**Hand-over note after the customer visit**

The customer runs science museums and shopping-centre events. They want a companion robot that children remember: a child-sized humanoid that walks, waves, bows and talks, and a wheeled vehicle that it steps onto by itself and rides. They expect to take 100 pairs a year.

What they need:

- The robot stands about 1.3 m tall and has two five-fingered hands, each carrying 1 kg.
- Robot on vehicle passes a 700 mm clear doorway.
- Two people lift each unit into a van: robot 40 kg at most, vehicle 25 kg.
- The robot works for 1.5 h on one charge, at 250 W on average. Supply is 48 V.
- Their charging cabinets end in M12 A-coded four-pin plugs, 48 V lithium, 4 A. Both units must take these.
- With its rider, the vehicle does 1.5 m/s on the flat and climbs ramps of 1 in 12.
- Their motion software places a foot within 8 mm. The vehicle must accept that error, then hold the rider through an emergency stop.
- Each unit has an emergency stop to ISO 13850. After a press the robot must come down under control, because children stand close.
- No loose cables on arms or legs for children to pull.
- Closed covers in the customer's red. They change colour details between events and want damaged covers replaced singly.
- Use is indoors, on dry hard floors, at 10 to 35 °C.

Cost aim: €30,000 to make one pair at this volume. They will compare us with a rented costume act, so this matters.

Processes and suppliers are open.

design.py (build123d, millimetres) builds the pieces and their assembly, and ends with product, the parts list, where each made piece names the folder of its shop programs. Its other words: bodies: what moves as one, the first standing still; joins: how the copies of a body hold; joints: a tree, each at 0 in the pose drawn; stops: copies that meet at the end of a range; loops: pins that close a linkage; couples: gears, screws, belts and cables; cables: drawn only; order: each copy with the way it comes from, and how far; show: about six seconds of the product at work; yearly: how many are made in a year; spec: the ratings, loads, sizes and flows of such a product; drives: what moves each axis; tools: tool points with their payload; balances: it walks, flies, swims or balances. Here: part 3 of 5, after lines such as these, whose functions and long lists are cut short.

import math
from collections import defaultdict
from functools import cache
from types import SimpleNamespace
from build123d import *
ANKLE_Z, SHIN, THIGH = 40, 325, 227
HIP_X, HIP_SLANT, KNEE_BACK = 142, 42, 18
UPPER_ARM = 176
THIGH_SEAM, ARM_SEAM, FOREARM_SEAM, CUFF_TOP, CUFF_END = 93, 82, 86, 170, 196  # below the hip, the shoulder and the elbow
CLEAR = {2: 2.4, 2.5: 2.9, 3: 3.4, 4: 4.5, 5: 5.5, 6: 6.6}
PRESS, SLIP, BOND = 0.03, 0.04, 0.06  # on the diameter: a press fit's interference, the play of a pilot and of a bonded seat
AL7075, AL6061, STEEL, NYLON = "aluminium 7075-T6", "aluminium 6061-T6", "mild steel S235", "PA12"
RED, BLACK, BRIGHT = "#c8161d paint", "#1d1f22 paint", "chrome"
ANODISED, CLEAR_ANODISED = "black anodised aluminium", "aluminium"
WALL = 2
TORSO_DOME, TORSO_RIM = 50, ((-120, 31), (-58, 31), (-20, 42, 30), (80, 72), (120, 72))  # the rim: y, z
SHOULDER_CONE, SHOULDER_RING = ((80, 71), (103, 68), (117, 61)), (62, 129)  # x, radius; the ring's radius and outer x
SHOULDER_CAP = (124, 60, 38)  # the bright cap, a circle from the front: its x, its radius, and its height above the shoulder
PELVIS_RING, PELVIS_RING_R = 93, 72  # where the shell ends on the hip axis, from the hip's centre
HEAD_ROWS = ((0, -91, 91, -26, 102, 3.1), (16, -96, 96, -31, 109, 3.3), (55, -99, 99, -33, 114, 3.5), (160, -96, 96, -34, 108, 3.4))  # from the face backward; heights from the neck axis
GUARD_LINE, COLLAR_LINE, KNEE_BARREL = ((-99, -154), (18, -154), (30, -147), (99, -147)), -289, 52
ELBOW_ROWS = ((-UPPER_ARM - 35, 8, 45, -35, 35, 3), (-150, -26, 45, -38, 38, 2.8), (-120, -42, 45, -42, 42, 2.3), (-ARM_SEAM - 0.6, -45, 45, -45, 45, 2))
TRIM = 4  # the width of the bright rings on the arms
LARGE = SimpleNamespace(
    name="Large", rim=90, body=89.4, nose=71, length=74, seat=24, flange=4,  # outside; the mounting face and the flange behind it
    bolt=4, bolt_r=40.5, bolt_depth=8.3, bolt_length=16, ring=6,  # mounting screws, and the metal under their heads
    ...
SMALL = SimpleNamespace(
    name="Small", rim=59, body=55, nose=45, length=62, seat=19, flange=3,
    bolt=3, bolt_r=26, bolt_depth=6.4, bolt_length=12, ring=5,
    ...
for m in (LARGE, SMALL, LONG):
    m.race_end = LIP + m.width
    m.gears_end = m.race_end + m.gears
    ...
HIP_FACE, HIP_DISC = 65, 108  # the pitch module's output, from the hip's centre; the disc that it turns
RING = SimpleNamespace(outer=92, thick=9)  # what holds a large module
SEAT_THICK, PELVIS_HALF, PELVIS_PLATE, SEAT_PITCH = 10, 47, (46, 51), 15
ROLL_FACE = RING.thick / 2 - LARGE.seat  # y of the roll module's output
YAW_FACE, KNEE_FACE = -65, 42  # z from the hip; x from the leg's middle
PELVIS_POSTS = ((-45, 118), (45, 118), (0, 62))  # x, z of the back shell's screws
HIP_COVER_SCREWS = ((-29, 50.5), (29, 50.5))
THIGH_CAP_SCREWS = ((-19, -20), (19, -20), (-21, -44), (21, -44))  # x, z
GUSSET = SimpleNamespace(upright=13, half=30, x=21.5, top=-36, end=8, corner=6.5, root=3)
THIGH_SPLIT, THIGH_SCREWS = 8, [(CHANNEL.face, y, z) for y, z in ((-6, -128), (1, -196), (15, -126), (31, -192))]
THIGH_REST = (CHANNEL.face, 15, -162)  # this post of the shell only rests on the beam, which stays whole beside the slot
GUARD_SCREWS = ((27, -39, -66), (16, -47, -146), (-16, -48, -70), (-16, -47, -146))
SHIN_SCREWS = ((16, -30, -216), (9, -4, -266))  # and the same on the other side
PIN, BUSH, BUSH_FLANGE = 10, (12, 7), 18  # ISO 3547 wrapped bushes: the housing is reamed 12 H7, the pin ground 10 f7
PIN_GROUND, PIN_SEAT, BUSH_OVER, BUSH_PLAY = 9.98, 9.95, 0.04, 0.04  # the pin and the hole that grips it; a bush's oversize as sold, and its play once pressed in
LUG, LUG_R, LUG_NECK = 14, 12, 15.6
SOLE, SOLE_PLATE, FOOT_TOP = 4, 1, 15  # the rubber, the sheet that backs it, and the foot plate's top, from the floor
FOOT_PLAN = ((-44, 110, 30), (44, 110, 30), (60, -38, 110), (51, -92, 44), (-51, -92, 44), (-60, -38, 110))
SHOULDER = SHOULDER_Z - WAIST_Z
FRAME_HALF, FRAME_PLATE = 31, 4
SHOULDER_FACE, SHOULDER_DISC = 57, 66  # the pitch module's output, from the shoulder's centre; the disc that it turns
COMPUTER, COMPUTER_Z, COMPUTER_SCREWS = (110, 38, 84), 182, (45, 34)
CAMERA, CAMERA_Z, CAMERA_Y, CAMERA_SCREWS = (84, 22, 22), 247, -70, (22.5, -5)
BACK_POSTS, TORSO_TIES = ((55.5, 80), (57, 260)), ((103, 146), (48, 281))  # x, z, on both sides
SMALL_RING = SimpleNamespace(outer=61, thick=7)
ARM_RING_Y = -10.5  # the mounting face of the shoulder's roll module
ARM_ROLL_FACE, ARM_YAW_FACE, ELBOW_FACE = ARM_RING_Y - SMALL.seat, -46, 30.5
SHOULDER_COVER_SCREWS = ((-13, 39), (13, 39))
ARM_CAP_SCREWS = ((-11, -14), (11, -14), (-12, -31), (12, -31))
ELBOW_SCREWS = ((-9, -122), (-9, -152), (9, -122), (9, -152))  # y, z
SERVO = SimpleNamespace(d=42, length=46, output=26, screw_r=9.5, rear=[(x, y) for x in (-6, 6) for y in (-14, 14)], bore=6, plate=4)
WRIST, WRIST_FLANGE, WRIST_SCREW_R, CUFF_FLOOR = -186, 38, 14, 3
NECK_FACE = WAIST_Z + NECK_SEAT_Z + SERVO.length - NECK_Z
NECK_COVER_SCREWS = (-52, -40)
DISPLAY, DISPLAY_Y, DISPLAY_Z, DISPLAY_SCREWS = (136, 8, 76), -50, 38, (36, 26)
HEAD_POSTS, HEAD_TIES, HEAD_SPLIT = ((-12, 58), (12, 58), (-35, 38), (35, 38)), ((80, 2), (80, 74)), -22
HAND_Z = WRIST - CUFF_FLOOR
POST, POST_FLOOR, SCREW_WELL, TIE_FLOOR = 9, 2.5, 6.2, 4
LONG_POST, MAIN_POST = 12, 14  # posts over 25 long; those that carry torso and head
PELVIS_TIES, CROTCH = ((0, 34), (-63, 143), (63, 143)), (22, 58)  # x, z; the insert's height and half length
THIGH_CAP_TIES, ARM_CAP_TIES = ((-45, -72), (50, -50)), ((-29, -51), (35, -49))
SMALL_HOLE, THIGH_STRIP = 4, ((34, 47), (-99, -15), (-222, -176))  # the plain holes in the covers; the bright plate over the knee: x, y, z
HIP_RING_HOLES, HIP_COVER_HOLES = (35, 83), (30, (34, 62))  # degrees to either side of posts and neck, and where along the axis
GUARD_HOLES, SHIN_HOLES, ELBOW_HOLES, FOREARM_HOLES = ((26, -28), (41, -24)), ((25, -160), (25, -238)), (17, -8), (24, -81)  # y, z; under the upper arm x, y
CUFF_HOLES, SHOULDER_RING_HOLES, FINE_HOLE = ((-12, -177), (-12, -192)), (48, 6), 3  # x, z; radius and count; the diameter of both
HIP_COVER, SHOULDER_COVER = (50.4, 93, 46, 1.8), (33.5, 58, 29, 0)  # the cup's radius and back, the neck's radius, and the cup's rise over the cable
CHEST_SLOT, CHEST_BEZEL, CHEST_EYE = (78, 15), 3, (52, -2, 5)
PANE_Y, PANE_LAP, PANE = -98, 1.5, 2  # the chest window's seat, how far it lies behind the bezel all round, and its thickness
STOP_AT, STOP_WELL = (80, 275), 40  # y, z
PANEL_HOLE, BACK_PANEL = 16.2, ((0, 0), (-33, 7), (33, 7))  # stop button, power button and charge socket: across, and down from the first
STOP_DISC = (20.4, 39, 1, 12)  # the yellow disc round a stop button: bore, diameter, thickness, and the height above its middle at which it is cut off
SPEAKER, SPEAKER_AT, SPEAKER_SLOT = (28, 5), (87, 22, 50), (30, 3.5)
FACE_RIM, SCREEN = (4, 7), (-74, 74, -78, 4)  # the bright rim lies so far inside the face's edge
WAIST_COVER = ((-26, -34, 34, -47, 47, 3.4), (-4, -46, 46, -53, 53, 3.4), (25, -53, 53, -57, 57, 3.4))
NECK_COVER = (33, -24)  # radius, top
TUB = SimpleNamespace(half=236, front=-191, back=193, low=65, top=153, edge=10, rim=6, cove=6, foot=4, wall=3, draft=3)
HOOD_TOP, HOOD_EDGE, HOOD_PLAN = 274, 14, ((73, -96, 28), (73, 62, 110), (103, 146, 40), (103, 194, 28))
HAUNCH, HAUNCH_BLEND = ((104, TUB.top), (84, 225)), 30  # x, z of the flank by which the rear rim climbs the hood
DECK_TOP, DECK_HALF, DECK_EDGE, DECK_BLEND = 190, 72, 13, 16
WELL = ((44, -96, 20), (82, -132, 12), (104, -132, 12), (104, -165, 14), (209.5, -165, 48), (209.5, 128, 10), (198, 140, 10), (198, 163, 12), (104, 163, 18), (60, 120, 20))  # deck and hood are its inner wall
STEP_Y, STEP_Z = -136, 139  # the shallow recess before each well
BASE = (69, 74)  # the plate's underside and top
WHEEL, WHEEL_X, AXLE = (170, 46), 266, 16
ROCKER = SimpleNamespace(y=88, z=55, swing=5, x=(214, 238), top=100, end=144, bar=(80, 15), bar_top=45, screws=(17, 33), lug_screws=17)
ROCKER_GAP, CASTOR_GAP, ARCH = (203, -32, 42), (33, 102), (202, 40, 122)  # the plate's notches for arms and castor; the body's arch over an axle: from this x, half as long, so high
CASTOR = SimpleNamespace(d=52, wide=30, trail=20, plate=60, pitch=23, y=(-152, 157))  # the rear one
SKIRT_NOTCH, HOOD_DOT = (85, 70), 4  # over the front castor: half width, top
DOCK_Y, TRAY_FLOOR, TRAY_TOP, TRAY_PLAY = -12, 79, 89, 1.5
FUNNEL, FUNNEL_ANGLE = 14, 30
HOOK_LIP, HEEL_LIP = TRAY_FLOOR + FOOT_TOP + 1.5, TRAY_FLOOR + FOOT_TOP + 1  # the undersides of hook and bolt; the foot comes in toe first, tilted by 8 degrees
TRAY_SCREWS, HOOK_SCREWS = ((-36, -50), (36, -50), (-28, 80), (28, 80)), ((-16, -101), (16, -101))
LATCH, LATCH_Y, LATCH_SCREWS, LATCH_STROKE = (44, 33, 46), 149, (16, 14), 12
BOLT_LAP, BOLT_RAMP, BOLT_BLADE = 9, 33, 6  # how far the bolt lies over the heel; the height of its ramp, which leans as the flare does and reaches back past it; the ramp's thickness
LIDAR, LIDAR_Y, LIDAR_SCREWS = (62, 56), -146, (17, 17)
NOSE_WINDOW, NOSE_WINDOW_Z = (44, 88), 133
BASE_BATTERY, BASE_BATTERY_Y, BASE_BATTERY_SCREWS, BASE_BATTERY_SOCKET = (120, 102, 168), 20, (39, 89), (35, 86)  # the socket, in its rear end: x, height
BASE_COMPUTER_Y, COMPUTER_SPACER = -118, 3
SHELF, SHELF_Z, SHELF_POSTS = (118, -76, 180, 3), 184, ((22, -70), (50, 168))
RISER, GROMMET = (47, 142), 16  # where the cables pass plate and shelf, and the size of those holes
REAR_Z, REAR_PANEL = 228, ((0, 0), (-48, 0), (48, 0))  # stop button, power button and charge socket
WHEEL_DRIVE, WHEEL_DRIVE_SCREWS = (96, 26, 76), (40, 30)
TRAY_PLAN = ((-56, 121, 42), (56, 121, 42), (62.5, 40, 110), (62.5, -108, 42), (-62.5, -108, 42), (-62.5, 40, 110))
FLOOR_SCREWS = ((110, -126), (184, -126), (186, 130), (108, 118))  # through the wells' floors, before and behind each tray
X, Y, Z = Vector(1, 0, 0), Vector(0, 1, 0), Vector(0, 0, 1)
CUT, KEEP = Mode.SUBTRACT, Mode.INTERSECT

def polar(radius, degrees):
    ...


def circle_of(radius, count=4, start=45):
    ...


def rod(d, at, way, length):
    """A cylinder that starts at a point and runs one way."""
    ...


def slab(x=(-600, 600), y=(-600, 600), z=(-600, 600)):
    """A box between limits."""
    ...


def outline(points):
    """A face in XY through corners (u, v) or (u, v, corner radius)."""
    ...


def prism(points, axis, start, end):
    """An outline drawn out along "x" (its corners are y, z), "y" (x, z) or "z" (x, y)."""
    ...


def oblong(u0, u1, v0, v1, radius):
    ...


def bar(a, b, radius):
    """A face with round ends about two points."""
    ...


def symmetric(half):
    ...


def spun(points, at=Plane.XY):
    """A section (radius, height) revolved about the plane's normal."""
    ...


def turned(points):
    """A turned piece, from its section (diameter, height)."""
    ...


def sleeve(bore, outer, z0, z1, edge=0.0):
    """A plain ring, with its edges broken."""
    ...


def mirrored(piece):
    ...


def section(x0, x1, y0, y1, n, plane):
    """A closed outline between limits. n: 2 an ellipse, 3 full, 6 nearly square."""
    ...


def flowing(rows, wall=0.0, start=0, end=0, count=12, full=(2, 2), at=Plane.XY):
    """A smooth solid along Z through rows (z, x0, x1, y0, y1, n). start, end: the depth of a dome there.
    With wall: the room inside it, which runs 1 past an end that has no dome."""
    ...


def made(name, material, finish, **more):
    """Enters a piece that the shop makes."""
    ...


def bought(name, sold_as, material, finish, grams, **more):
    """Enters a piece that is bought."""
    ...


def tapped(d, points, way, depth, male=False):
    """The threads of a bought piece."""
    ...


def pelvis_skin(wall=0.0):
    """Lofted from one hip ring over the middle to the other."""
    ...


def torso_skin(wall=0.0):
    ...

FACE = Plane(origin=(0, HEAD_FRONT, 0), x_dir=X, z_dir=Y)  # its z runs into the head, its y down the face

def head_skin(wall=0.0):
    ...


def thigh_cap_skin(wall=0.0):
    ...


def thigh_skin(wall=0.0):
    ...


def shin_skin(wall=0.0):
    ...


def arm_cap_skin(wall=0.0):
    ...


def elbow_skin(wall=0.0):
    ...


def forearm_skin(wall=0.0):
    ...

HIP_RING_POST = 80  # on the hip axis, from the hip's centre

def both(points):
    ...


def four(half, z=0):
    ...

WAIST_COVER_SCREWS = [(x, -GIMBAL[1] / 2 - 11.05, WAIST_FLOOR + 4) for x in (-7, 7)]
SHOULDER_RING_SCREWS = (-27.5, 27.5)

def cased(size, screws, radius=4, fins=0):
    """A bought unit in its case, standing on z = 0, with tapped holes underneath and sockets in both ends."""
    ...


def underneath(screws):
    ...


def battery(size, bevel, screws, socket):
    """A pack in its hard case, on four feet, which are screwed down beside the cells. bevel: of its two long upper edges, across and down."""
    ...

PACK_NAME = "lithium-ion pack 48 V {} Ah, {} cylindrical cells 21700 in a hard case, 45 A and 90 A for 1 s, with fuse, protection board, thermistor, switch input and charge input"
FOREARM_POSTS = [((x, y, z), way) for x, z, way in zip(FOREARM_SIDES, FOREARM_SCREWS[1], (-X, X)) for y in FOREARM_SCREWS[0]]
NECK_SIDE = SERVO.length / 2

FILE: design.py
# ======== Covers
def hollowed(outer, room, posts=(), ties=(), cuts=(), pads=(), post=POST):
    """A shell. posts: (point on the frame, outward way) of its screws. ties: (point on the seam, way to the screw's head)."""
    columns = [rod(post, p, way, 200) for p, way in posts] + [rod(POST, Vector(p) - way * 200, way, 400) for p, way in ties] + list(pads)
    holes = [hole for p, way in posts for hole in (rod(CLEAR[3], Vector(p) - way, way, POST_FLOOR + 2), rod(SCREW_WELL, Vector(p) + way * POST_FLOOR, way, 200))]
    for p, way in ties:
        holes += [rod(2.3, p, -way, 11), rod(3.2, p, way, TIE_FLOOR + 1), rod(SCREW_WELL, Vector(p) + way * TIE_FLOOR, way, 200)]
    with BuildPart() as shell:
        add(outer, clean=False)
        add(room.cut(*columns) if columns else room, mode=CUT, clean=False)
        for tools in (cuts, holes):
            if tools:
                add(list(tools), mode=CUT, clean=False)
    return shell.part


def part_of(shell, within, without=()):
    """One piece of a shell."""
    with BuildPart() as piece:
        add(shell, clean=False)
        add(within, mode=KEEP, clean=False)
        if without:
            add(list(without), mode=CUT, clean=False)
    return piece.part


def on_y(points, y, way):
    return [((x, y, z), way) for x, z in points]


def grown(points, by):
    """An outline moved outward."""
    return Face(outline(points).outer_wire().offset_2d(by)) if by else outline(points)


def sector(start, end, y0, y1):
    """A wedge about y, between two angles from straight up toward -x."""
    return prism([(0, 0)] + [polar(150, 90 + start + (end - start) * k / 4) for k in range(5)], "y", y0, y1)


FRONT, BACK = slab(y=(-300, 0)), slab(y=(0, 300))

# -------- Pelvis
PELVIS_MOUNTS, PELVIS_SEAM = on_y(PELVIS_POSTS, PELVIS_PLATE[1], Y), on_y(PELVIS_TIES, 0, Y)
CROTCH_BOX = prism(oblong(-CROTCH[1], CROTCH[1], -20, CROTCH[0], 8), "x", -20, 20)


@cache
def pelvis_shell():
    return hollowed(pelvis_skin(), pelvis_skin(WALL + 0.2), PELVIS_MOUNTS, PELVIS_SEAM, [rod(LARGE.nose + 5, (0, 0, 140), Z, 60)], post=LONG_POST)


@made("Pelvis front shell", NYLON, RED)
def make_pelvis_front_shell():
    return part_of(pelvis_shell(), FRONT, [CROTCH_BOX])


@made("Pelvis back shell", NYLON, RED)
def make_pelvis_back_shell():
    return part_of(pelvis_shell(), BACK, [CROTCH_BOX])


@made("Pelvis insert", NYLON, "#c9c6d6 paint")
def make_pelvis_insert():
    return part_of(pelvis_shell(), CROTCH_BOX)


HIP_RING_POSTS = [((0, s * PELVIS_PLATE[1], -HIP_RING_POST - 4), s * Y) for s in (1, -1)]


@made("Hip ring", NYLON, BRIGHT)
def make_hip_ring():
    """The bright cone round the pitch axis, which is z, with the hip's centre as origin."""
    mouth, r = HIP_FACE + 1, HIP_DISC / 2 + 1.5
    outer = spun([(0, -PELVIS_RING), (PELVIS_RING_R, -PELVIS_RING), (r + 8, -mouth - 8, 30), (r + 2, -mouth), (0, -mouth)])
    room = spun([(0, -PELVIS_RING - 1), (PELVIS_RING_R - WALL, -PELVIS_RING - 1), (r + 6, -mouth - 9, 28), (r, -mouth - 1), (r, 1 - mouth), (0, 1 - mouth)])
    angle, z = HIP_RING_HOLES
    return hollowed(outer, room, HIP_RING_POSTS, cuts=[rod(SMALL_HOLE, (0, 0, -z), (*polar(1, s * 90 + t * angle), 0), 99) for s in (1, -1) for t in (1, -1)])


# -------- Hip, shoulder, and the caps that turn on them
def roll_cover(size, front, disc, screws, holes=()):
    """A cup over the back of a roll module, with a neck up to the pitch disc."""
    radius, back, neck, rise = size
    def body(wall):
        cup = spun([(0, -30), (radius - wall, -30), (radius - wall, back - wall, 0.45 * radius - wall), (0, back - wall)], Plane((0, 0, rise), X, Y))
        return cup + rod(2 * (neck - wall), (0, 0, 0), Z, disc - 0.3 + wall)
    return hollowed(body(0), body(WALL), on_y(screws, front, Y), cuts=[slab(y=(-99, front)), *holes])


@made("Hip cover", NYLON, RED)
def make_hip_cover():
    angle, along = HIP_COVER_HOLES
    holes = [rod(SMALL_HOLE, (0, y, 0), (x, 0, z), 70) for y in along for s in (1, -1) for z, x in [polar(1, s * angle)]]
    return roll_cover(HIP_COVER, RING.thick / 2, HIP_FACE - LARGE.plate, HIP_COVER_SCREWS, holes)


@made("Shoulder cover", NYLON, RED)
def make_shoulder_cover():
    return roll_cover(SHOULDER_COVER, ARM_RING_Y, SHOULDER_FACE - SMALL.plate, SHOULDER_COVER_SCREWS)


THIGH_CAP_POSTS, THIGH_CAP_SEAM = on_y(THIGH_CAP_SCREWS, ROLL_FACE - GUSSET.upright, -Y), on_y(THIGH_CAP_TIES, 0, -Y)
ARM_CAP_POSTS, ARM_CAP_SEAM = on_y(ARM_CAP_SCREWS, ARM_ROLL_FACE - SMALL.plate, -Y), on_y(ARM_CAP_TIES, 0, -Y)


@cache
def thigh_cap_shell():
    cuts = [sector(-66, 128, -6, 99), sector(-26, 106, -16, 0), rod(2 * HIP_COVER[0] + 3, (0, 0, 0), Y, 99), slab(y=(18, 99), z=(-42, 99))]
    return hollowed(thigh_cap_skin(), thigh_cap_skin(WALL), THIGH_CAP_POSTS, THIGH_CAP_SEAM, cuts, post=LONG_POST)


@cache
def arm_cap_shell():
    cuts = [sector(-76, 144, ARM_RING_Y - SMALL_RING.thick - 1.5, 99), rod(2 * SHOULDER_COVER[0] + 3, (0, 0, 0), Y, 99), slab(y=(22, 99), z=(-28, 99))]
    cuts.append(rod(SHOULDER_DISC + 2, (SMALL.plate - SHOULDER_FACE + 0.6, 0, 0), -X, 30).moved(Rot(0, -10, 0)))  # the disc, with the arm drawn in
    return hollowed(arm_cap_skin(), arm_cap_skin(WALL), ARM_CAP_POSTS, ARM_CAP_SEAM, cuts)


# -------- Thigh and shin
THIGH_POSTS = [(p, X) for p in THIGH_SCREWS]
KNEE_ROOM = ((-90, -184), (-28, -184, 10), (-2, -168, 30), (49, -143.5, 12), (63, -104), (99, -104), (99, -300), (-90, -300))  # what the thigh leaves to the folding shin: y, z


@cache
def thigh_shell():
    cheek = KNEE_FACE - 0.5
    arch = prism([(-50, -200), (-26, -150, 12), (34, -168), (34, -200)], "x", -99, -24)
    room = thigh_skin(WALL).cut(prism(grown(KNEE_ROOM, WALL), "x", -99, 28))
    well = rod(SCREW_WELL, Vector(THIGH_REST) + X * POST_FLOOR, X, 200)
    return hollowed(thigh_skin(), room, THIGH_POSTS, cuts=[prism(KNEE_ROOM, "x", -99, cheek), arch, well], pads=[rod(POST, THIGH_REST, X, 200)])


GUARD_POSTS = [(p, X * math.copysign(1, p[0])) for p in GUARD_SCREWS]
SHIN_POSTS = [((s * x, y, z), s * X) for s in (1, -1) for x, y, z in SHIN_SCREWS]
CHEEK_ROOM = ((-56, 60), (-32, 0, 60), (-20, -34, 40), (14, -78, 40), (48, -103), (110, -130), (110, 60))  # what the thigh's cheek sweeps: y, z
CALF_ROOM = ((70, -29), (35, -86, 14), (44, -135), (70, -180), (110, -180), (110, -29))  # where the thigh comes to lie
HEEL_ROOM = ((8, -309), (42, -292, 20), (80, -292), (80, -330), (8, -330))  # where the heel rises
ABOVE_GUARD_LINE = prism([*GUARD_LINE, (99, 99), (-99, 99)], "x", -99, 99)


@cache
def shin_shell():
    side, fold = KNEE_FACE - 1.5, 180 - 145
    def body(wall):
        barrel = spun([(0, wall - 49), (KNEE_BARREL - wall, wall - 49, 12 - wall), (KNEE_BARREL - wall, side - wall, 3), (0, side - wall)], Plane((0, KNEE_BACK, 0), Y, X))
        thigh = rod(2 * (80 + wall), (0, -KNEE_BACK - 16, 0), Z, 200).moved(Pos(0, KNEE_BACK, 0) * Rot(fold - 180, 0, 0))
        return shin_skin(wall).cut(prism(grown(CHEEK_ROOM, wall), "x", side - wall, 99), thigh & prism(grown(CALF_ROOM, wall), "x", -99, 99)) + barrel
    holes = [rod(SMALL_HOLE, (0, y, z), -X, 60) for y, z in GUARD_HOLES] + [rod(SMALL_HOLE, (-60, y, z), X, 120) for y, z in SHIN_HOLES]
    return hollowed(body(0), body(WALL), GUARD_POSTS + SHIN_POSTS, cuts=[rod(LARGE.nose + 3, (30, KNEE_BACK, 0), X, 30), prism(HEEL_ROOM, "x", -60, 60), *holes], post=LONG_POST)


OUTER, INNER = slab((0, 300)), slab((-300, 0))


def shin_half(half):
    return part_of(shin_shell(), half & slab(z=(COLLAR_LINE, 0)), [ABOVE_GUARD_LINE])


@made("Shin shell A", NYLON, RED)
def make_shin_shell_a():
    return shin_half(OUTER)


@made("Shin shell B", NYLON, RED)
def make_shin_shell_b():
    return mirrored(make_shin_shell_a())


@made("Ankle collar A", NYLON, BRIGHT)
def make_ankle_collar_a():
    return part_of(shin_shell(), slab((0, 99), z=(-SHIN, COLLAR_LINE)))


@made("Ankle collar B", NYLON, BRIGHT)
def make_ankle_collar_b():
    return mirrored(make_ankle_collar_a())


# -------- Elbow and forearm
ELBOW_POSTS = [((ELBOW_FACE + SMALL.plate, y, z), X) for y, z in ELBOW_SCREWS]
ELBOW_ROOM = [(y, z - UPPER_ARM, *r) for y, z, *r in ((-60, 87), (0, 52, 20), (26, 38, 20), (44, 18), (60, 18), (60, -60), (-60, -60))]  # what the upper arm leaves to the forearm
BELOW_TRIM = slab(z=(-300, -ARM_SEAM - 0.6 - TRIM))


@cache
def elbow_shell():
    room = elbow_skin(WALL).cut(prism(grown(ELBOW_ROOM, WALL), "x", -99, 20))
    holes = [rod(SMALL_HOLE, (x, y, ARM_YAW_FACE - SMALL.length), -Z, 20) for x, y in both([ELBOW_HOLES])]
    return hollowed(elbow_skin(), room, ELBOW_POSTS, cuts=[prism(ELBOW_ROOM, "x", -99, ELBOW_FACE - 0.5), rod(SMALL.body + 1.5, (0, 0, ARM_YAW_FACE), -Z, SMALL.length + 0.8), *holes])


@made("Arm ring half", NYLON, BRIGHT)
def make_arm_ring_half():
    top, r = -ARM_SEAM - 0.6, ELBOW_ROWS[-1][2]
    return part_of(spun([(r - 2.6, top), (r + 0.6, top, 1), (r + 0.6, top - TRIM), (r - 2.6, top - TRIM)]), FRONT)


ELBOW_SWEEP = ((48, 60), (38, -8, 30), (21, -35, 30), (-28, -72), (-56, -88), (-56, 60))  # what the elbow's cheek sweeps: y, z

@cache
def forearm_shell():
    side = ELBOW_FACE - 1.5
    def body(wall):
        boss = spun([(0, wall - 45), (32 - wall, wall - 45, 9 - wall), (32 - wall, 0), (0, 0)], Plane((0, 0, 0), Y, X))
        return forearm_skin(wall).cut(prism(grown(ELBOW_SWEEP, wall), "x", side - wall, 99)) + boss
    panel, panel_x = oblong(-17, 17, -CUFF_TOP, -118, 3), -35
    pads = [slab(z=(HAND_Z, WRIST)), prism(grown(panel, WALL), "x", -60, panel_x + WALL)]
    cuts = [rod(SMALL.nose + 3, (20, 0, 0), X, 30), prism(panel, "x", -60, panel_x), rod(4, (-60, 2, -138), X, 30), prism(oblong(4, 10, -156, -108, 2.9), "y", -60, -30)]
    cuts += [rod(CLEAR[3], (x, y, WRIST), -Z, CUFF_FLOOR) for x, y in circle_of(WRIST_SCREW_R)] + [rod(SERVO.bore, (0, 0, WRIST), -Z, CUFF_FLOOR)]
    cuts += [rod(SMALL_HOLE, (0, y, z), -X, 60) for y, z in both([FOREARM_HOLES])] + [rod(FINE_HOLE, (x, s * 30, z), s * Y, 15) for x, z in CUFF_HOLES for s in (1, -1)]
    return hollowed(body(0), body(WALL), FOREARM_POSTS, cuts=cuts, pads=pads)


@made("Forearm ring", NYLON, BRIGHT)
def make_forearm_ring():
    return part_of(forearm_shell(), slab(z=(-FOREARM_SEAM - TRIM, -FOREARM_SEAM - 0.4)))


@made("Cuff", NYLON, RED)
def make_cuff():
    return part_of(forearm_shell(), slab(z=(-300, -CUFF_TOP)))


@made("Inner forearm shell", NYLON, RED)
def make_inner_forearm_shell():
    return part_of(forearm_shell(), slab((-99, 0), z=(0.8 - FOREARM_SEAM, 99)))


# -------- Covers that come as a left and a right one
@made("Left thigh cap front", NYLON, RED)
def make_left_thigh_cap_front():
    return part_of(thigh_cap_shell(), FRONT)


@made("Right thigh cap front", NYLON, RED)
def make_right_thigh_cap_front():
    return mirrored(make_left_thigh_cap_front())


@made("Left thigh cap back", NYLON, RED)
def make_left_thigh_cap_back():
    return part_of(thigh_cap_shell(), BACK)


@made("Right thigh cap back", NYLON, RED)
def make_right_thigh_cap_back():
    return mirrored(make_left_thigh_cap_back())


@made("Left thigh front shell", NYLON, RED)
def make_left_thigh_front_shell():
    return part_of(thigh_shell(), slab(y=(-99, THIGH_SPLIT)), [slab(*THIGH_STRIP)])


@made("Right thigh front shell", NYLON, RED)
def make_right_thigh_front_shell():
    return mirrored(make_left_thigh_front_shell())


@made("Left thigh strip", NYLON, BRIGHT)
def make_left_thigh_strip():
    return part_of(thigh_shell(), slab(*THIGH_STRIP))


@made("Right thigh strip", NYLON, BRIGHT)
def make_right_thigh_strip():
    return mirrored(make_left_thigh_strip())


@made("Left thigh back shell", NYLON, RED)
def make_left_thigh_back_shell():
    return part_of(thigh_shell(), slab(y=(THIGH_SPLIT, 99)))


@made("Right thigh back shell", NYLON, RED)
def make_right_thigh_back_shell():
    return mirrored(make_left_thigh_back_shell())


@made("Left outer knee guard", NYLON, RED)
def make_left_outer_knee_guard():
    return part_of(shin_shell(), OUTER & ABOVE_GUARD_LINE)


@made("Right outer knee guard", NYLON, RED)
def make_right_outer_knee_guard():
    return mirrored(make_left_outer_knee_guard())


@made("Left inner knee guard", NYLON, RED)
def make_left_inner_knee_guard():
    return part_of(shin_shell(), INNER & ABOVE_GUARD_LINE)


@made("Right inner knee guard", NYLON, RED)
def make_right_inner_knee_guard():
    return mirrored(make_left_inner_knee_guard())


@made("Left shoulder cap", NYLON, BRIGHT)
def make_left_shoulder_cap():
    return part_of(torso_shell(), shoulder_cap_zone(1))


@made("Right shoulder cap", NYLON, BRIGHT)
def make_right_shoulder_cap():
    return mirrored(make_left_shoulder_cap())


@made("Left arm cap front", NYLON, RED)
def make_left_arm_cap_front():
    return part_of(arm_cap_shell(), FRONT)


@made("Right arm cap front", NYLON, RED)
def make_right_arm_cap_front():
    return mirrored(make_left_arm_cap_front())


@made("Left arm cap back", NYLON, RED)
def make_left_arm_cap_back():
    return part_of(arm_cap_shell(), BACK)


@made("Right arm cap back", NYLON, RED)
def make_right_arm_cap_back():
    return mirrored(make_left_arm_cap_back())


@made("Left elbow front shell", NYLON, RED)
def make_left_elbow_front_shell():
    return part_of(elbow_shell(), FRONT & BELOW_TRIM)


@made("Right elbow front shell", NYLON, RED)
def make_right_elbow_front_shell():
    return mirrored(make_left_elbow_front_shell())


@made("Left elbow back shell", NYLON, RED)
def make_left_elbow_back_shell():
    return part_of(elbow_shell(), BACK & BELOW_TRIM)


@made("Right elbow back shell", NYLON, RED)
def make_right_elbow_back_shell():
    return mirrored(make_left_elbow_back_shell())


@made("Left outer forearm shell", NYLON, RED)
def make_left_outer_forearm_shell():
    return part_of(forearm_shell(), slab((0, 99), z=(0.8 - FOREARM_SEAM, 99)))


@made("Right outer forearm shell", NYLON, RED)
def make_right_outer_forearm_shell():
    return mirrored(make_left_outer_forearm_shell())


@made("Left forearm sleeve", NYLON, RED)
def make_left_forearm_sleeve():
    return part_of(forearm_shell(), slab(z=(-CUFF_TOP, -FOREARM_SEAM - TRIM)))


@made("Right forearm sleeve", NYLON, RED)
def make_right_forearm_sleeve():
    return mirrored(make_left_forearm_sleeve())


# -------- Waist and torso
WAIST_POSTS = [(p, -Y) for p in WAIST_COVER_SCREWS]


@made("Waist cover", NYLON, RED)
def make_waist_cover():
    """A shield round the gimbal, open at the back for the rods."""
    return hollowed(flowing(WAIST_COVER, count=6), flowing(WAIST_COVER, WALL, count=6), WAIST_POSTS, cuts=[slab(y=(20, 99))])


TORSO_POSTS, TORSO_SEAM = on_y(both(BACK_POSTS), FRAME_HALF + FRAME_PLATE, Y), on_y(both(TORSO_TIES[:1]), 0, -Y) + on_y(both(TORSO_TIES[1:]), 0, Y)


def shoulder_cap_zone(side):
    x, radius, rise = SHOULDER_CAP
    return rod(2 * radius, (side * x, -150, SHOULDER + rise), Y, 300)


def chest_slot(more, front=-150, back=-60):
    w, h = (v / 2 + more for v in CHEST_SLOT)
    return prism(oblong(-w, w, CAMERA_Z - h, CAMERA_Z + h, h), "y", front, back)


@cache
def torso_shell():
    def body(wall):
        cone = [(0, SHOULDER_CONE[0][0])] + [(r - wall, x) for x, r in SHOULDER_CONE[:-1]] + [(SHOULDER_CONE[-1][1] - wall, SHOULDER_CONE[-1][0] + wall), (0, SHOULDER_CONE[-1][0] + wall)]
        return torso_skin(wall).fuse(*[spun(cone, Plane((0, 0, SHOULDER), Y, s * X)) for s in (1, -1)])
    y, z = STOP_AT
    def well(wall):
        return rod(STOP_WELL + 2 * wall, (0, y - wall, z), Y, 60) + prism(bar(*[(x, z - down) for x, down in BACK_PANEL[1:]], 12 + wall), "y", y - wall, y + 60)
    cuts = [prism([*TORSO_RIM, (120, 0), (-120, 0)], "x", -150, 150), rod(2 * NECK_COVER[0] + 3, (0, 0, 280), Z, 60), well(0)]
    cuts += [rod(PANEL_HOLE, (x, y - 9, z - down), Y, 10) for x, down in BACK_PANEL]
    cuts += [prism(oblong(-42, 42, z, z + 4, 1.9), "y", 60, 120) for z in range(80, 105, 8)]  # vents
    return hollowed(body(0), body(WALL + 0.2), TORSO_POSTS, TORSO_SEAM, cuts, [well(WALL)], MAIN_POST)


@made("Chest shell", NYLON, RED)
def make_chest_shell():
    x, z, d = CHEST_EYE
    return part_of(torso_shell(), FRONT, [shoulder_cap_zone(1), shoulder_cap_zone(-1), chest_slot(CHEST_BEZEL), rod(d, (x, -60, CAMERA_Z + z), -Y, 90)])


@made("Back shell", NYLON, RED)
def make_back_shell():
    return part_of(torso_shell(), BACK, [shoulder_cap_zone(1), shoulder_cap_zone(-1)])


@made("Chest bezel", NYLON, BRIGHT)
def make_chest_bezel():
    """It follows the chest outside, and has a flat rebate for the window behind."""
    return part_of(torso_skin(-0.8), chest_slot(CHEST_BEZEL, back=PANE_Y + PANE + 0.5), [chest_slot(0), chest_slot(PANE_LAP + 0.15, front=PANE_Y)])


@made("Chest window", "acrylic", "#33363a plastic")
def make_chest_window():
    """Flat cast sheet, square to the camera's lenses: tinted, and clear to infrared."""
    with BuildPart() as window:
        with BuildSketch():
            SlotOverall(*(size + 2 * PANE_LAP for size in CHEST_SLOT))
        extrude(amount=PANE)
    return window.part


@made("Shoulder ring", NYLON, "#6f757b paint")
def make_shoulder_ring():
    """About the pitch axis, which is z; its floor lies on the shoulder's seat."""
    (r, out), start = SHOULDER_RING, SHOULDER_CONE[-1][0]
    with BuildPart() as ring:
        add(spun([(SMALL.nose / 2 + 1, out - WALL), (r - 3.4, out - WALL), (r - 3.4, start), (r, start), (r, out, 3), (SMALL.nose / 2 + 1, out)]))
        add([rod(CLEAR[3], (x, 0, out), -Z, WALL) for x in SHOULDER_RING_SCREWS], mode=CUT)
        add([rod(FINE_HOLE, (x, y, out), -Z, WALL) for x, y in circle_of(*SHOULDER_RING_HOLES, 30)], mode=CUT)
    return ring.part


def panel_thread(male, pitch, start, end):
    return [{"male": male, "d": 16, "pitch": pitch, "from": [0, 0, start], "to": [0, 0, end]}]


STOP_NAME = "emergency stop button 16 mm, 30 mm head, twist release, 2 NC"


@bought("Stop button", STOP_NAME, "pa6", "red plastic", 16, threads=panel_thread(True, 1, -9.5, -0.5))
def make_stop_button():
    return spun([(0, -34), (7.5, -34), (7.5, -9.5), (8, -9.5), (8, 0), (10, 0), (10, 5), (6, 5), (6, 13), (15, 13), (15, 27, 7), (0, 27)])


@bought("Stop button nut", STOP_NAME, "pa6", "grey plastic", 1.5, threads=panel_thread(False, 1, -WALL - 4, -WALL))
def make_stop_button_nut():
    return sleeve(16, 20, -WALL - 4, -WALL)


@made("Stop disc", "ABS", "yellow plastic")
def make_stop_disc():
    """The yellow ground behind a stop button's head. It is cut off above, where the robot's back falls away."""
    bore, d, thick, top = STOP_DISC
    with BuildPart() as plate:
        add(sleeve(bore, d, 0, thick))
        add(slab(y=(-d, -top)), mode=CUT)
    return plate.part


POWER_NAME, CHARGE_NAME = "panel push button 16 mm, latching, flush, 3 A", "circular connector M12 A, 4 pins, panel, front mount, 250 V, 4 A"
PANEL_DEPTHS = (34, 33, 19)  # of the terminals of stop button, power button and charge socket


def panel_nut(flats):
    with BuildPart() as nut:
        with BuildSketch(Plane.XY.offset(-WALL)):
            RegularPolygon(flats / 2, 6, major_radius=False)
            Circle(8, mode=CUT)
        extrude(amount=-3)
    return nut.part


@bought("Power button", POWER_NAME, "stainless steel 304", "stainless steel", 16, threads=panel_thread(True, 1, -15, 0))
def make_power_button():
    return turned([(0, -33), (9, -33), (9, -26), (14, -26), (14, -15), (16, -15), (16, 0), (18, 0), (18, 1.5), (17, 2), (12, 2), (12, 2.3), (0, 2.3)])


@bought("Power button nut", POWER_NAME, "nickel brass", "nickel", 2.4, threads=panel_thread(False, 1, -WALL - 3, -WALL))
def make_power_button_nut():
    return panel_nut(18)


@bought("Charge socket", CHARGE_NAME, "brass, nickel plated", "nickel", 21, threads=panel_thread(True, 1.5, -15, 0))
def make_charge_socket():
    """Its contacts are female, so no finger reaches them; two carry each pole."""
    return turned([(0, -19), (7, -19), (7, -15), (16, -15), (16, 0), (20, 0), (20, 4), (12, 4), (12, -5), (8.4, -5), (8.4, 3.5), (0, 3.5)])


@bought("Charge socket nut", CHARGE_NAME, "brass, nickel plated", "nickel", 2.8, threads=panel_thread(False, 1.5, -WALL - 3, -WALL))
def make_charge_socket_nut():
    return panel_nut(19)


# -------- Neck and head
NECK_POSTS = [((-NECK_SIDE - SERVO.plate, 0, z), -X) for z in NECK_COVER_SCREWS]
HEAD_MOUNTS, HEAD_SEAM = on_y(HEAD_POSTS, DISPLAY_Y + 4, Y), on_y(both(HEAD_TIES), HEAD_SPLIT, Y)


@made("Neck cover", NYLON, RED)
def make_neck_cover():
    r, top = NECK_COVER
    return hollowed(rod(2 * r, (0, 0, NECK_FACE), Z, top - NECK_FACE), rod(2 * (r - WALL), (0, 0, NECK_FACE), Z, top - NECK_FACE), NECK_POSTS)


def face_plate(inset, start, end):
    """The face's outline, set in by so much, between two depths."""
    _, x0, x1, low, high, n = HEAD_ROWS[0]
    return Solid.extrude(Face(section(x0 + inset, x1 - inset, inset - high, -low - inset, n, FACE.offset(start))), FACE.z_dir * (end - start))


def screen(more, start, end):
    x0, x1, y0, y1 = SCREEN
    return prism(oblong(x0 - more, x1 + more, y0 - more, y1 + more, 20 + more), "z", start, end).moved(FACE.location)


@cache
def head_shell():
    (x, y, z), (long, high), r = SPEAKER_AT, SPEAKER_SLOT, NECK_COVER[0] + 3
    cuts = [prism(oblong(-r, r, -r - 18, r + 18, r - 1), "z", -60, -10), prism(oblong(y - long / 2, y + long / 2, z - high / 2, z + high / 2, high / 2), "x", x + 7, 120)]
    cuts += [cuts[-1].mirror(Plane.YZ)] + [rod(d, (s * x, y, z), s * X, depth) for s in (1, -1) for d, depth in ((SPEAKER[0] + 0.2, 3), (SPEAKER[0] - 4, 8))]
    return hollowed(head_skin(), head_skin(WALL), HEAD_MOUNTS, HEAD_SEAM, cuts, [rod(SPEAKER[0] + 8, (s * x, y, z), s * X, 30) for s in (1, -1)], MAIN_POST)


@made("Head front shell", NYLON, RED)
def make_head_front_shell():
    return part_of(head_shell(), slab(y=(-200, HEAD_SPLIT)), [rod(MAIN_POST + 1, (x, -70, z), Y, 70) for x, z in HEAD_POSTS])


@made("Head back shell", NYLON, RED)
def make_head_back_shell():
    return part_of(head_shell(), slab(y=(HEAD_SPLIT, 200)).fuse(*[rod(MAIN_POST + 1, (x, -70, z), Y, 70) for x, z in HEAD_POSTS]))


@made("Face rim", NYLON, BRIGHT)
def make_face_rim():
    """A raised bead, on the bezel's outer step."""
    with BuildPart() as rim:
        add(face_plate(FACE_RIM[0], -6, -3))
        add(face_plate(FACE_RIM[1], -6, -3), mode=CUT)
    return rim.part


FACE_CAMERA, MICROPHONES = (0, -88), ((-34, -86), (34, -86))


@made("Face bezel", NYLON, "#0e1013 paint")
def make_face_bezel():
    with BuildPart() as bezel:
        add([face_plate(0.2, -3, 0), face_plate(FACE_RIM[1] + 0.2, -5.2, -3)])
        add(face_plate(FACE_RIM[0], -1.2, 0), mode=CUT)
        add([screen(0.15, -5.2, -3.2), screen(-2, -3.2, 0)] + [rod(2, FACE.from_local_coords((*p, -6)), FACE.z_dir, 6) for p in MICROPHONES], mode=CUT)
        add([rod(6.2, FACE.from_local_coords((*p, -3.2)), FACE.z_dir, 3) for p in MICROPHONES] + [rod(5.2, FACE.from_local_coords((*FACE_CAMERA, -6)), FACE.z_dir, 6)], mode=CUT)
    return bezel.part


@made("Face window", "acrylic", "#55534f plastic")
def make_face_window():
    """Smoked sheet, before the display."""
    x0, x1, y0, y1 = SCREEN
    with BuildPart() as window:
        add(prism(oblong(x0, x1, y0, y1, 20), "z", 0, 2))
    return window.part


@bought("Face camera", "camera module USB 5 V 1 W, 5 mm lens", "glass and FR4", "black glass", 2)
def make_face_camera():
    return turned([(0, -4), (5, -4), (5, 0), (8, 0), (8, 4), (0, 4)])


@bought("Face microphone", "wired electret microphone 6 x 2.7, -42 dB", "aluminium", "aluminium", 0.2)
def make_face_microphone():
    return turned([(0, 0), (6, 0), (6, 2.7), (0, 2.7)])


@bought("Head speaker", "mylar loudspeaker 28 x 5, 8 ohm, 0.5 W", "steel", "black steel", 6)
def make_head_speaker():
    d, h = SPEAKER
    return turned([(0, -1), (d - 4, 0), (d, 0), (d, -2), (15, -3.2), (15, -h), (0, -h)])


# ======== Chassis
def tub_plan(inset):
    return [(s * (TUB.half - inset), y + t * inset, r - inset) for s, y, t, r in ((-1, TUB.front, 1, 72), (1, TUB.front, 1, 72), (1, TUB.back, -1, 58), (-1, TUB.back, -1, 58))]


def drafted(plan, low, top, edge=0):
    """A block that narrows from its plan at low toward top, with its upper edge rounded."""
    with BuildPart() as block:
        extrude(plan.moved(Pos(0, 0, low)), top - low, Z, taper=TUB.draft)
        if edge:
            fillet(block.faces().sort_by(Axis.Z)[-1].edges(), edge)
    return block.part.solid()


def lean(height):
    return height * math.tan(math.radians(TUB.draft))


@cache
def chassis_skin(wall=0.0):
    """The rim round both wells, which climbs the lidar's deck in front and the hood behind; then deck, hood, steps and floor, with a cove in each inside corner. With wall: the room under it."""
    (low, floor), top, wide, deep = (TUB.low, BASE[1]), TUB.top, TUB.half + 9, HAUNCH[1][1] + 9 - TUB.low
    def drawn_out(half, axis, start, end):
        return prism(grown(half, -wall), axis, start, end)
    def flank(z):
        return DECK_HALF - lean(z - floor), z

    crest = drawn_out(symmetric([(wide, 0), (wide, top), (*flank(top), DECK_BLEND), (*flank(DECK_TOP), DECK_EDGE)]), "y", TUB.front - 9, 0)
    crest += drawn_out(symmetric([(wide, 0), (wide, top), (*HAUNCH[0], HAUNCH_BLEND), (*HAUNCH[1], 20)]), "y", 0, TUB.back + 9)
    wells = drafted(grown(symmetric(WELL), wall + lean(low + deep - floor)), low - deep, low).mirror(Plane.XY.offset(low))
    with BuildPart() as skin:
        add(drafted(outline(tub_plan(wall)), low, low + deep))
        add(crest, mode=KEEP)
        add(wells, mode=CUT)
        crown = Shell(skin.faces().filter_by(lambda face: face.bounding_box().min.Z > top - wall - 0.01))
        inner, outer = Wire.combine(e for e in crown.edges() if sum(e in face.edges() for face in crown.faces()) == 1).sort_by(lambda w: w.bounding_box().size.X)
        for rim, radius in ((inner, TUB.rim), (outer, TUB.edge)):
            fillet(skin.edges().filter_by(lambda e: any((e @ 0.5 - own @ 0.5).length < 0.01 for own in rim.edges())), radius - wall)
        add(drawn_out(symmetric([flank(0), (*flank(DECK_TOP), DECK_EDGE)]), "y", STEP_Y - 14, HOOD_PLAN[0][1] + 26) & slab(z=(low, DECK_TOP)))
        add(drafted(grown(symmetric(HOOD_PLAN), lean(floor - low) - wall), low, HOOD_TOP - wall, HOOD_EDGE - wall))
        within = drafted(outline(tub_plan(wall + TUB.wall)), low, top)
        add(within & drawn_out([(-wide, 0), (STEP_Y + lean(floor), 0), (STEP_Y - lean(STEP_Z - floor), STEP_Z, TUB.rim), (-wide, STEP_Z)], "x", -wide, wide))
        add(within & slab(z=(low, floor + TUB.wall - wall)))
        for z, radius in ((DECK_TOP, TUB.cove), (STEP_Z, TUB.cove), (floor + TUB.wall, TUB.foot)):
            level = skin.faces().filter_by(Plane.XY).filter_by_position(Axis.Z, z - wall - 0.01, z - wall + 0.01)
            fillet(level.edges().filter_by(lambda e: any(skin.part.is_inside(e @ 0.5 + Z + Z.cross(e % 0.5) * s) for s in (0.6, -0.6))), radius + wall)
    return skin.part


NOSE = Plane((0, TUB.front + lean(NOSE_WINDOW_Z - TUB.low), NOSE_WINDOW_Z), X, (0, -1, lean(1)))  # on the front wall, in the window's middle
NOSE_RECESS, NOSE_GROOVE = 1.5, (5, 2, 1)  # the groove: how far its middle lies outside the window, its width and its depth
REAR = Plane((0, HOOD_PLAN[-1][1] - lean(REAR_Z - BASE[1]), REAR_Z), X, (0, 1, lean(1)))  # on the hood's back
HOOD_MIDDLE = (0, (HOOD_PLAN[0][1] + HOOD_PLAN[-1][1]) / 2, HOOD_TOP)
LATCH_CABLE, FLOOR_CUT = (88, 8, TRAY_TOP + 4), BASE[1] + TUB.wall + TUB.foot + 1  # the notch for a latch's cable: its inner x, its width and its top; how high the floor is cut


def nose_faces():
    """The window's recess, the middle of the groove round it, and the camera's opening behind it."""
    (w, h), (long, _, wide) = NOSE_WINDOW, CAMERA
    window = oblong(-w / 2, w / 2, -h / 2, h / 2, 7)
    return grown(window, 0.15), grown(window, NOSE_GROOVE[0]), outline(oblong(3 - wide / 2, wide / 2 - 3, 3 - long / 2, long / 2 - 3, 7))


def floor_window():
    """What is cut out of a well's floor: the tray and the latch stand in it."""
    w, _, d = LATCH
    latch = outline(oblong(-w / 2 - 1, w / 2 + 1, 0, LATCH_Y + d / 2 + 1, 4))
    return (grown(TRAY_PLAN, 0.8) + latch).face().moved(Pos(HIP_X, DOCK_Y))


def cable_notch():
    (x, wide, _), y = LATCH_CABLE, DOCK_Y + LATCH_Y
    return bar((x, y), (HIP_X, y), wide / 2)


def skirt_notch():
    return outline(oblong(-SKIRT_NOTCH[0], SKIRT_NOTCH[0], TUB.front - 6, TUB.front + 9, 4))


def arch():
    """The opening over an axle, which runs on aft as a low notch over the rocker's arm."""
    _, half, high = ARCH
    under, notch, end = TUB.low - 20, SKIRT_NOTCH[1], ROCKER.end + 16
    return outline([(-half - 26, under, 7), (-half, high, 24), (half, high, 24), (half + 18, notch, 6), (end, notch, 8), (end + 9, under, 7)])


def body_holes():
    """Diameter, mouth, way and depth: for the lidar's screws and cable, the floors' screws and the rear panel, and the dimple in the hood."""
    down = [(CLEAR[3], four(LIDAR_SCREWS, LIDAR_Y), DECK_TOP), (10, [(0, LIDAR_Y)], DECK_TOP), (CLEAR[4], both(FLOOR_SCREWS), BASE[1] + TUB.wall)]
    holes = [(d, Vector(x, y, z), -Z, TUB.wall + 1) for d, points, z in down for x, y in points]
    return holes + [(PANEL_HOLE, REAR.from_local_coords(p), -REAR.z_dir, TUB.wall + 1) for p in REAR_PANEL] + [(HOOD_DOT, Vector(HOOD_MIDDLE), -Z, 0.6)]


@made("Chassis body", "ABS", RED)
def make_chassis_body():
    """Vacuum-formed from one sheet. A router cuts the wells' floors, the arches and the nose window; the round holes are drilled."""
    (_, groove, deep), floor = NOSE_GROOVE, BASE[1] - 1
    recess, middle, opening = nose_faces()
    sides = [prism(floor_window(), "z", floor, FLOOR_CUT), prism(cable_notch(), "z", floor, LATCH_CABLE[2]), prism(arch(), "x", ARCH[0], WHEEL_X)]
    ring = Face(middle.outer_wire().offset_2d(groove / 2)) - Face(middle.outer_wire().offset_2d(-groove / 2))
    with BuildPart() as body:
        add(chassis_skin())
        add(chassis_skin(TUB.wall), mode=CUT)
        add(sides + [cut.mirror(Plane.YZ) for cut in sides], mode=CUT)
        add(prism(skirt_notch(), "z", 0, SKIRT_NOTCH[1]), mode=CUT)
        add([prism(face, "z", -depth, 2).moved(NOSE.location) for face, depth in ((recess, NOSE_RECESS), (ring.face(), deep), (opening, TUB.wall + 1))], mode=CUT)
        add([rod(d, at - way, way, depth + 1) for d, at, way, depth in body_holes()], mode=CUT)
    return body.part


@made("Nose window", "acrylic", "#2c2f35 plastic")
def make_nose_window():
    with BuildPart() as window:
        with BuildSketch():
            RectangleRounded(*NOSE_WINDOW, 7)
        extrude(amount=2)
    return window.part


def docked(points):
    """Points of one foot's dock, on both sides of the chassis."""
    return [(s * HIP_X + x, DOCK_Y + y) for s in (1, -1) for x, y in points]


CASTOR_SCREWS = [four((CASTOR.pitch, CASTOR.pitch), y) for y in CASTOR.y]
ARM_MIDDLE, LUG_MIDDLE, SET_SCREWS = sum(ROCKER.x) / 2, ROCKER.x[0] - 1.05 - LUG / 2, (-6, 6)
LUG_SCREWS, LUG_FOOT = four((LUG_MIDDLE, ROCKER.lug_screws), ROCKER.y), 7.5
BAR_SCREWS = both([(x, y) for x in (CASTOR.plate / 2 - 10, ARM_MIDDLE) for y in ROCKER.screws])


@made("Chassis plate", AL6061, ANODISED)
def make_chassis_plate():
    """Notched for the rocker, whose arms stop against its underside."""
    (x, front, back), (half, start) = ROCKER_GAP, CASTOR_GAP
    with BuildPart() as plate:
        with BuildSketch():
            add(outline(tub_plan(TUB.wall + 1)))
            add([outline(oblong(*sorted((s * x, s * WHEEL_X)), front, back, 4)) for s in (1, -1)] + [outline(oblong(-half, half, start, TUB.back + 9, 4))], mode=CUT)
            for s in (1, -1):
                with Locations((s * (HIP_X - 6), DOCK_Y + 15)):
                    RectangleRounded(64, 90, 16, mode=CUT)
            for d, points in ((GROMMET, both([RISER])), (5, CASTOR_SCREWS[0] + LUG_SCREWS), (4, four(BASE_BATTERY_SCREWS, BASE_BATTERY_Y) + both(FLOOR_SCREWS)),
                              (CLEAR[4], docked(TRAY_SCREWS) + both(SHELF_POSTS)), (CLEAR[3], docked(four(LATCH_SCREWS, LATCH_Y)) + four(COMPUTER_SCREWS, BASE_COMPUTER_Y))):
                with Locations(*points):
                    Circle(d / 2, mode=CUT)
        extrude(amount=BASE[1] - BASE[0])
    return plate.part


def rocker_stop(y):
    """A point of the arm's top that meets the plate at the end of the swing."""
    c, s = polar(1, ROCKER.swing)
    return y, ROCKER.z + (BASE[0] - ROCKER.z - s * abs(y - ROCKER.y)) / c


@made("Rocker arm", AL7075, ANODISED)
def make_rocker_arm():
    """From the pivot forward to the axle, on whose flat two screws bear. Its origin lies on the floor, under the axle."""
    r, half, low = WHEEL[0] / 2, (ROCKER.x[1] - ROCKER.x[0]) / 2, ROCKER.bar_top
    side = [(-AXLE, r - 9, 12), (-AXLE, ROCKER.top, 5), (AXLE, ROCKER.top, 5), (*rocker_stop(34), 6.5), rocker_stop(ROCKER.y - 14), rocker_stop(ROCKER.y + 14), (*rocker_stop(ROCKER.end), 1),
            (ROCKER.end, ROCKER.z + 2, 3), (ROCKER.y + 10, low, 12), (0, low, 8)]
    with BuildPart() as arm:
        add(prism(side, "x", -half, half))
        add([rod(AXLE + SLIP, (-half, 0, r), X, 2 * half), rod(PIN_SEAT, (-half, ROCKER.y, ROCKER.z), X, 2 * half)], mode=CUT)
        add([rod(6, (x, 0, r), Z, 20) for x in SET_SCREWS] + [rod(5, (0, y, low), Z, 13) for y in ROCKER.screws], mode=CUT)
    return arm.part


@made("Rocker bar", STEEL, BLACK)
def make_rocker_bar():
    """Ties both arms and the castor's together. It lies under the axle, where its weight holds the far wheel down as the biped steps on."""
    w, h = ROCKER.bar
    with BuildPart() as flat:
        add(slab((-ROCKER.x[1], ROCKER.x[1]), (-w / 2, w / 2), (-h / 2, h / 2)))
        add([rod(CLEAR[5], (x, y, -h / 2), Z, h) for x, y in BAR_SCREWS], mode=CUT)
    return flat.part


@made("Castor arm", AL6061, ANODISED)
def make_castor_arm():
    """From the rocker's bar back under the plate, and up through its notch to the rear castor."""
    half, low, start, end = CASTOR.plate / 2, ROCKER.bar_top, ROCKER.screws[0] - 7, CASTOR.y[1] + CASTOR.plate / 2
    knee = CASTOR_GAP[1] + 5
    side = [(start, low), (knee, low, 8), (knee + 14, BASE[0], 8.5), (end, BASE[0]), (end, BASE[0] + 8), (knee + 10, BASE[0] + 8, 8), (knee - 4, low + 15, 8.5), (start, low + 15)]
    with BuildPart() as arm:
        add(prism(side, "x", -half, half))
        add([rod(5, (x, y, BASE[0]), Z, 8) for x, y in CASTOR_SCREWS[1]] + [rod(5, (x, y, low), Z, 15) for x, y in BAR_SCREWS if abs(x) < half], mode=CUT)
    return arm.part


@made("Rocker lug", AL7075, ANODISED)
def make_rocker_lug():
    """Hangs under the plate. Its origin lies on the pivot."""
    top, half = BASE[0] - ROCKER.z, ROCKER.lug_screws + 6
    with BuildPart() as piece:
        add(prism(symmetric([(half, top), (half, top - LUG_FOOT), (9.5, top - LUG_FOOT, 2.5), (9.5, -9.5, 9.4)]), "x", -LUG / 2, LUG / 2))
        add([rod(BUSH[0], (-LUG / 2, 0, 0), X, LUG)] + [rod(CLEAR[5], (0, s * ROCKER.lug_screws, top), -Z, LUG_FOOT) for s in (1, -1)], mode=CUT)
    return piece.part


HUB_MOTOR = "servo hub motor 6.5 inch, 48 V 250 W, 15 N m, with encoder and a brake that slips at 3.2 N m"


@bought("Hub motor axle", HUB_MOTOR, "steel and copper", "steel", 1200)
def make_hub_motor_axle():
    """The axle, with its flat, and the stator on it. z is the axis, from the wheel's middle; the cable leaves by its bore."""
    end = ROCKER.x[0] + 1 - WHEEL_X
    with BuildPart() as axle:
        add(turned([(7, end), (AXLE - 1, end), (AXLE, end + 0.5), (AXLE, ROCKER.x[1] - WHEEL_X), (22, ROCKER.x[1] - WHEEL_X), (22, -14), (110, -14), (110, 14), (22, 14), (22, 22), (0, 22), (0, -10), (7, -10)]))
        add(slab(y=(AXLE / 2 - 1, 20), z=(end, ROCKER.x[1] - WHEEL_X)), mode=CUT)
    return axle.part


@bought("Wheel", HUB_MOTOR, "rubber on aluminium", "black rubber", 1350)
def make_wheel():
    r, half = WHEEL[0] / 2, WHEEL[1] / 2
    return spun([(11.03, -half), (r - 24, -half), (r - 22, 2 - half), (r, 2 - half, 18), (r, half - 2, 18), (r - 20, half - 2), (r - 22, half + 7, 3), (r - 44, half + 9), (0, half + 9), (0, 22.05), (11.03, 22.05),
                 (11.03, 15), (56, 15), (56, -15), (11.03, -15)])


CASTOR_NAME = "swivel castor, top plate 60 x 60, 52 x 30 polyurethane, 60 kg"


@bought("Castor plate", CASTOR_NAME, "zinc steel", "zinc steel", 90)
def make_castor_plate():
    with BuildPart() as plate:
        add([prism(oblong(-30, 30, -30, 30, 6), "z", BASE[0] - 2.5, BASE[0]), rod(42, (0, 0, BASE[0] - 7), Z, 4.5), rod(10, (0, 0, BASE[0] - 12), Z, 5), rod(16, (0, 0, BASE[0] - 13.55), Z, 1.5 + 0.05)])
        add([rod(CLEAR[5], (x, y, BASE[0]), -Z, 2.5) for x, y in four((CASTOR.pitch, CASTOR.pitch))], mode=CUT)
    return plate.part


@bought("Castor fork", CASTOR_NAME, "zinc steel", "black steel", 120)
def make_castor_fork():
    top, half, r = BASE[0] - 7.05, CASTOR.wide / 2 + 0.2, CASTOR.d / 2
    leg = [(14, top - 2), (-14, top - 2), (-CASTOR.trail - 12, r - 9, 7), (-CASTOR.trail + 8, r - 9, 7)]
    with BuildPart() as fork:
        add([sleeve(10.06, 44, top - 4.9, top), prism(leg, "x", half, half + 2.5), prism(leg, "x", -half - 2.5, -half), rod(8, (-half - 2.5, -CASTOR.trail, r), X, 2 * half + 5)])
    return fork.part


@bought("Castor wheel", CASTOR_NAME, "polyurethane", "black rubber", 80)
def make_castor_wheel():
    half = CASTOR.wide / 2
    return spun([(4.03, -half), (CASTOR.d / 2, -half, 10), (CASTOR.d / 2, half, 10), (4.03, half)])


@made("Foot tray", AL6061, "#55595e anodised aluminium")
def make_foot_tray():
    """Takes the sole with a little play, through a flare that runs all round. The origin lies under the ankle."""
    pocket = grown(FOOT_PLAN, TRAY_PLAY)
    with BuildPart() as tray:
        add(prism(TRAY_PLAN, "z", BASE[1], TRAY_TOP + FUNNEL))
        add(prism(pocket, "z", TRAY_FLOOR, TRAY_TOP), mode=CUT)
        extrude(pocket.moved(Pos(0, 0, TRAY_TOP)), FUNNEL, Z, taper=-FUNNEL_ANGLE, mode=CUT)
        add([slab((-24, 24), (-200, -60), (TRAY_TOP, 200)), slab((-14, 14), (60, 200), (TRAY_FLOOR + FOOT_TOP - 1, 200))], mode=CUT)  # for hook and bolt
        add([rod(4, (x, y, BASE[1]), Z, TRAY_FLOOR - BASE[1]) for x, y in TRAY_SCREWS] + [rod(4, (x, y, TRAY_TOP), -Z, 11) for x, y in HOOK_SCREWS] + [rod(12.2, (0, 15, BASE[1]), Z, 20)], mode=CUT)
    return tray.part


@made("Toe hook", AL7075, CLEAR_ANODISED)
def make_toe_hook():
    """The toe slides under its lip, which has a lead-in."""
    lip = HOOK_LIP
    with BuildPart() as hook:
        add(prism([(-107, TRAY_TOP), (-94, TRAY_TOP), (-94, lip), (-84, lip), (-79, lip + 3.5), (-79, lip + 6), (-107, lip + 6)], "x", -23, 23))
        add([rod(CLEAR[4], (x, y, TRAY_TOP), Z, 20) for x, y in HOOK_SCREWS], mode=CUT)
    return hook.part


LATCH_NAME = "solenoid slam latch 12 V 10 W, closed by its spring, stroke 12, holds 1500 N, with long 30 deg ramp and release lever"
LATCH_BOLT_Z = HEEL_LIP - BASE[1]


@bought("Heel latch", LATCH_NAME, "zinc steel", "black steel", 190, **underneath(four(LATCH_SCREWS)))
def make_heel_latch():
    w, h, d = LATCH
    with BuildPart() as latch:
        add(prism(oblong(-w / 2, w / 2, -d / 2, d / 2, 3), "z", 0, h))
        add([rod(3, (x, y, 0), Z, 7) for x, y in four(LATCH_SCREWS)] + [slab((-10.04, 10.04), (-d / 2, 9 + LATCH_STROKE - 4), (LATCH_BOLT_Z - 0.04, LATCH_BOLT_Z + 9.04))], mode=CUT)
    return latch.part

@bought("Heel bolt", LATCH_NAME, "steel", "steel", 55)
def make_heel_bolt():
    """Wherever the heel lands in the flare, its metal edge meets the steep ramp and pushes the bolt back."""
    tip, low, slope = FOOT_PLAN[0][1] - BOLT_LAP - LATCH_Y, LATCH_BOLT_Z, math.tan(math.radians(FUNNEL_ANGLE))
    root, crest = tip + BOLT_BLADE + 8 * slope, tip + BOLT_RAMP * slope
    with BuildPart() as bolt:
        add(prism([(tip, low), (5, low), (5, low + 9), (root, low + 9), (crest + BOLT_BLADE, low + 1 + BOLT_RAMP), (crest, low + 1 + BOLT_RAMP), (tip, low + 1)], "x", -10, 10))
    return bolt.part


@bought("Foot sensor", "capacitive proximity sensor 12 x 9, 12 V", "PBT-GF30", "blue plastic", 6)
def make_foot_sensor():
    return turned([(0, -4), (16, -4), (16, 0), (12, 0), (12, 4.5), (0, 4.5)])


@bought("Lidar", "360 degree lidar 62 x 56, 12 V 4 W", "PC and aluminium", "#4a4f55 plastic", 190, **underneath(four(LIDAR_SCREWS)))
def make_lidar():
    d, h = LIDAR
    with BuildPart() as lidar:
        add(spun([(0, 0), (d / 2 + 1.5, 0), (d / 2 + 1.5, 12, 1), (d / 2, 14), (d / 2, h, 3), (0, h)]))
        add([rod(3, (x, y, 0), Z, 7) for x, y in four(LIDAR_SCREWS)], mode=CUT)
    return lidar.part


@bought("Chassis battery", PACK_NAME.format(15, 39), "lithium-ion cells in PC-ABS V0", "blue plastic", 3500)
def make_chassis_battery():
    """Two stacks of lying cells, each in four rows of five, with one place left empty."""
    x, z = BASE_BATTERY_SOCKET
    return battery(BASE_BATTERY, (6, 6), four(BASE_BATTERY_SCREWS), (x, BASE_BATTERY[2] / 2, z))


@bought("Computer spacer", "aluminium spacer 3.4 x 7 x 3", "aluminium", "aluminium", 0.2)
def make_computer_spacer():
    return sleeve(3.4, 7, 0, COMPUTER_SPACER)


@bought("Wheel drive", "dual hub motor servo drive 48 V, 2 x 15 A, CAN, with quick-stop input", "aluminium", "black aluminium", 240, **underneath(four(WHEEL_DRIVE_SCREWS)))
def make_wheel_drive():
    return cased(WHEEL_DRIVE, four(WHEEL_DRIVE_SCREWS), fins=9)


SHELF_UNITS = {"power": -26, "safety": 40, "drive": 94, "controller": 156}  # their y


@bought("Shelf post", "hexagon standoff M4 x 110, 7 across flats, aluminium", "aluminium", "aluminium", 15, threads=tapped(4, [(0, 0, BASE[1])], Z, 10) + tapped(4, [(0, 0, SHELF_Z)], -Z, 10))
def make_shelf_post():
    with BuildPart() as post:
        with BuildSketch(Plane.XY.offset(BASE[1])):
            RegularPolygon(3.5, 6, major_radius=False)
        extrude(amount=SHELF_Z - BASE[1])
        add([rod(4, (0, 0, BASE[1]), Z, 10), rod(4, (0, 0, SHELF_Z), -Z, 10)], mode=CUT)
    return post.part


def grommet(thick):
    """Its head lies on the panel, and a barb catches under it."""
    d, barb = GROMMET - 0.04, -0.05
    return turned([(d - 2, barb - 2), (d - 0.6, barb - 2), (d + 0.8, barb), (d, barb), (d, thick), (d + 3, thick), (d + 3, thick + 1.5), (14, thick + 1.5), (13, thick + 1), (13, thick - 0.5), (d - 2, thick - 1)])
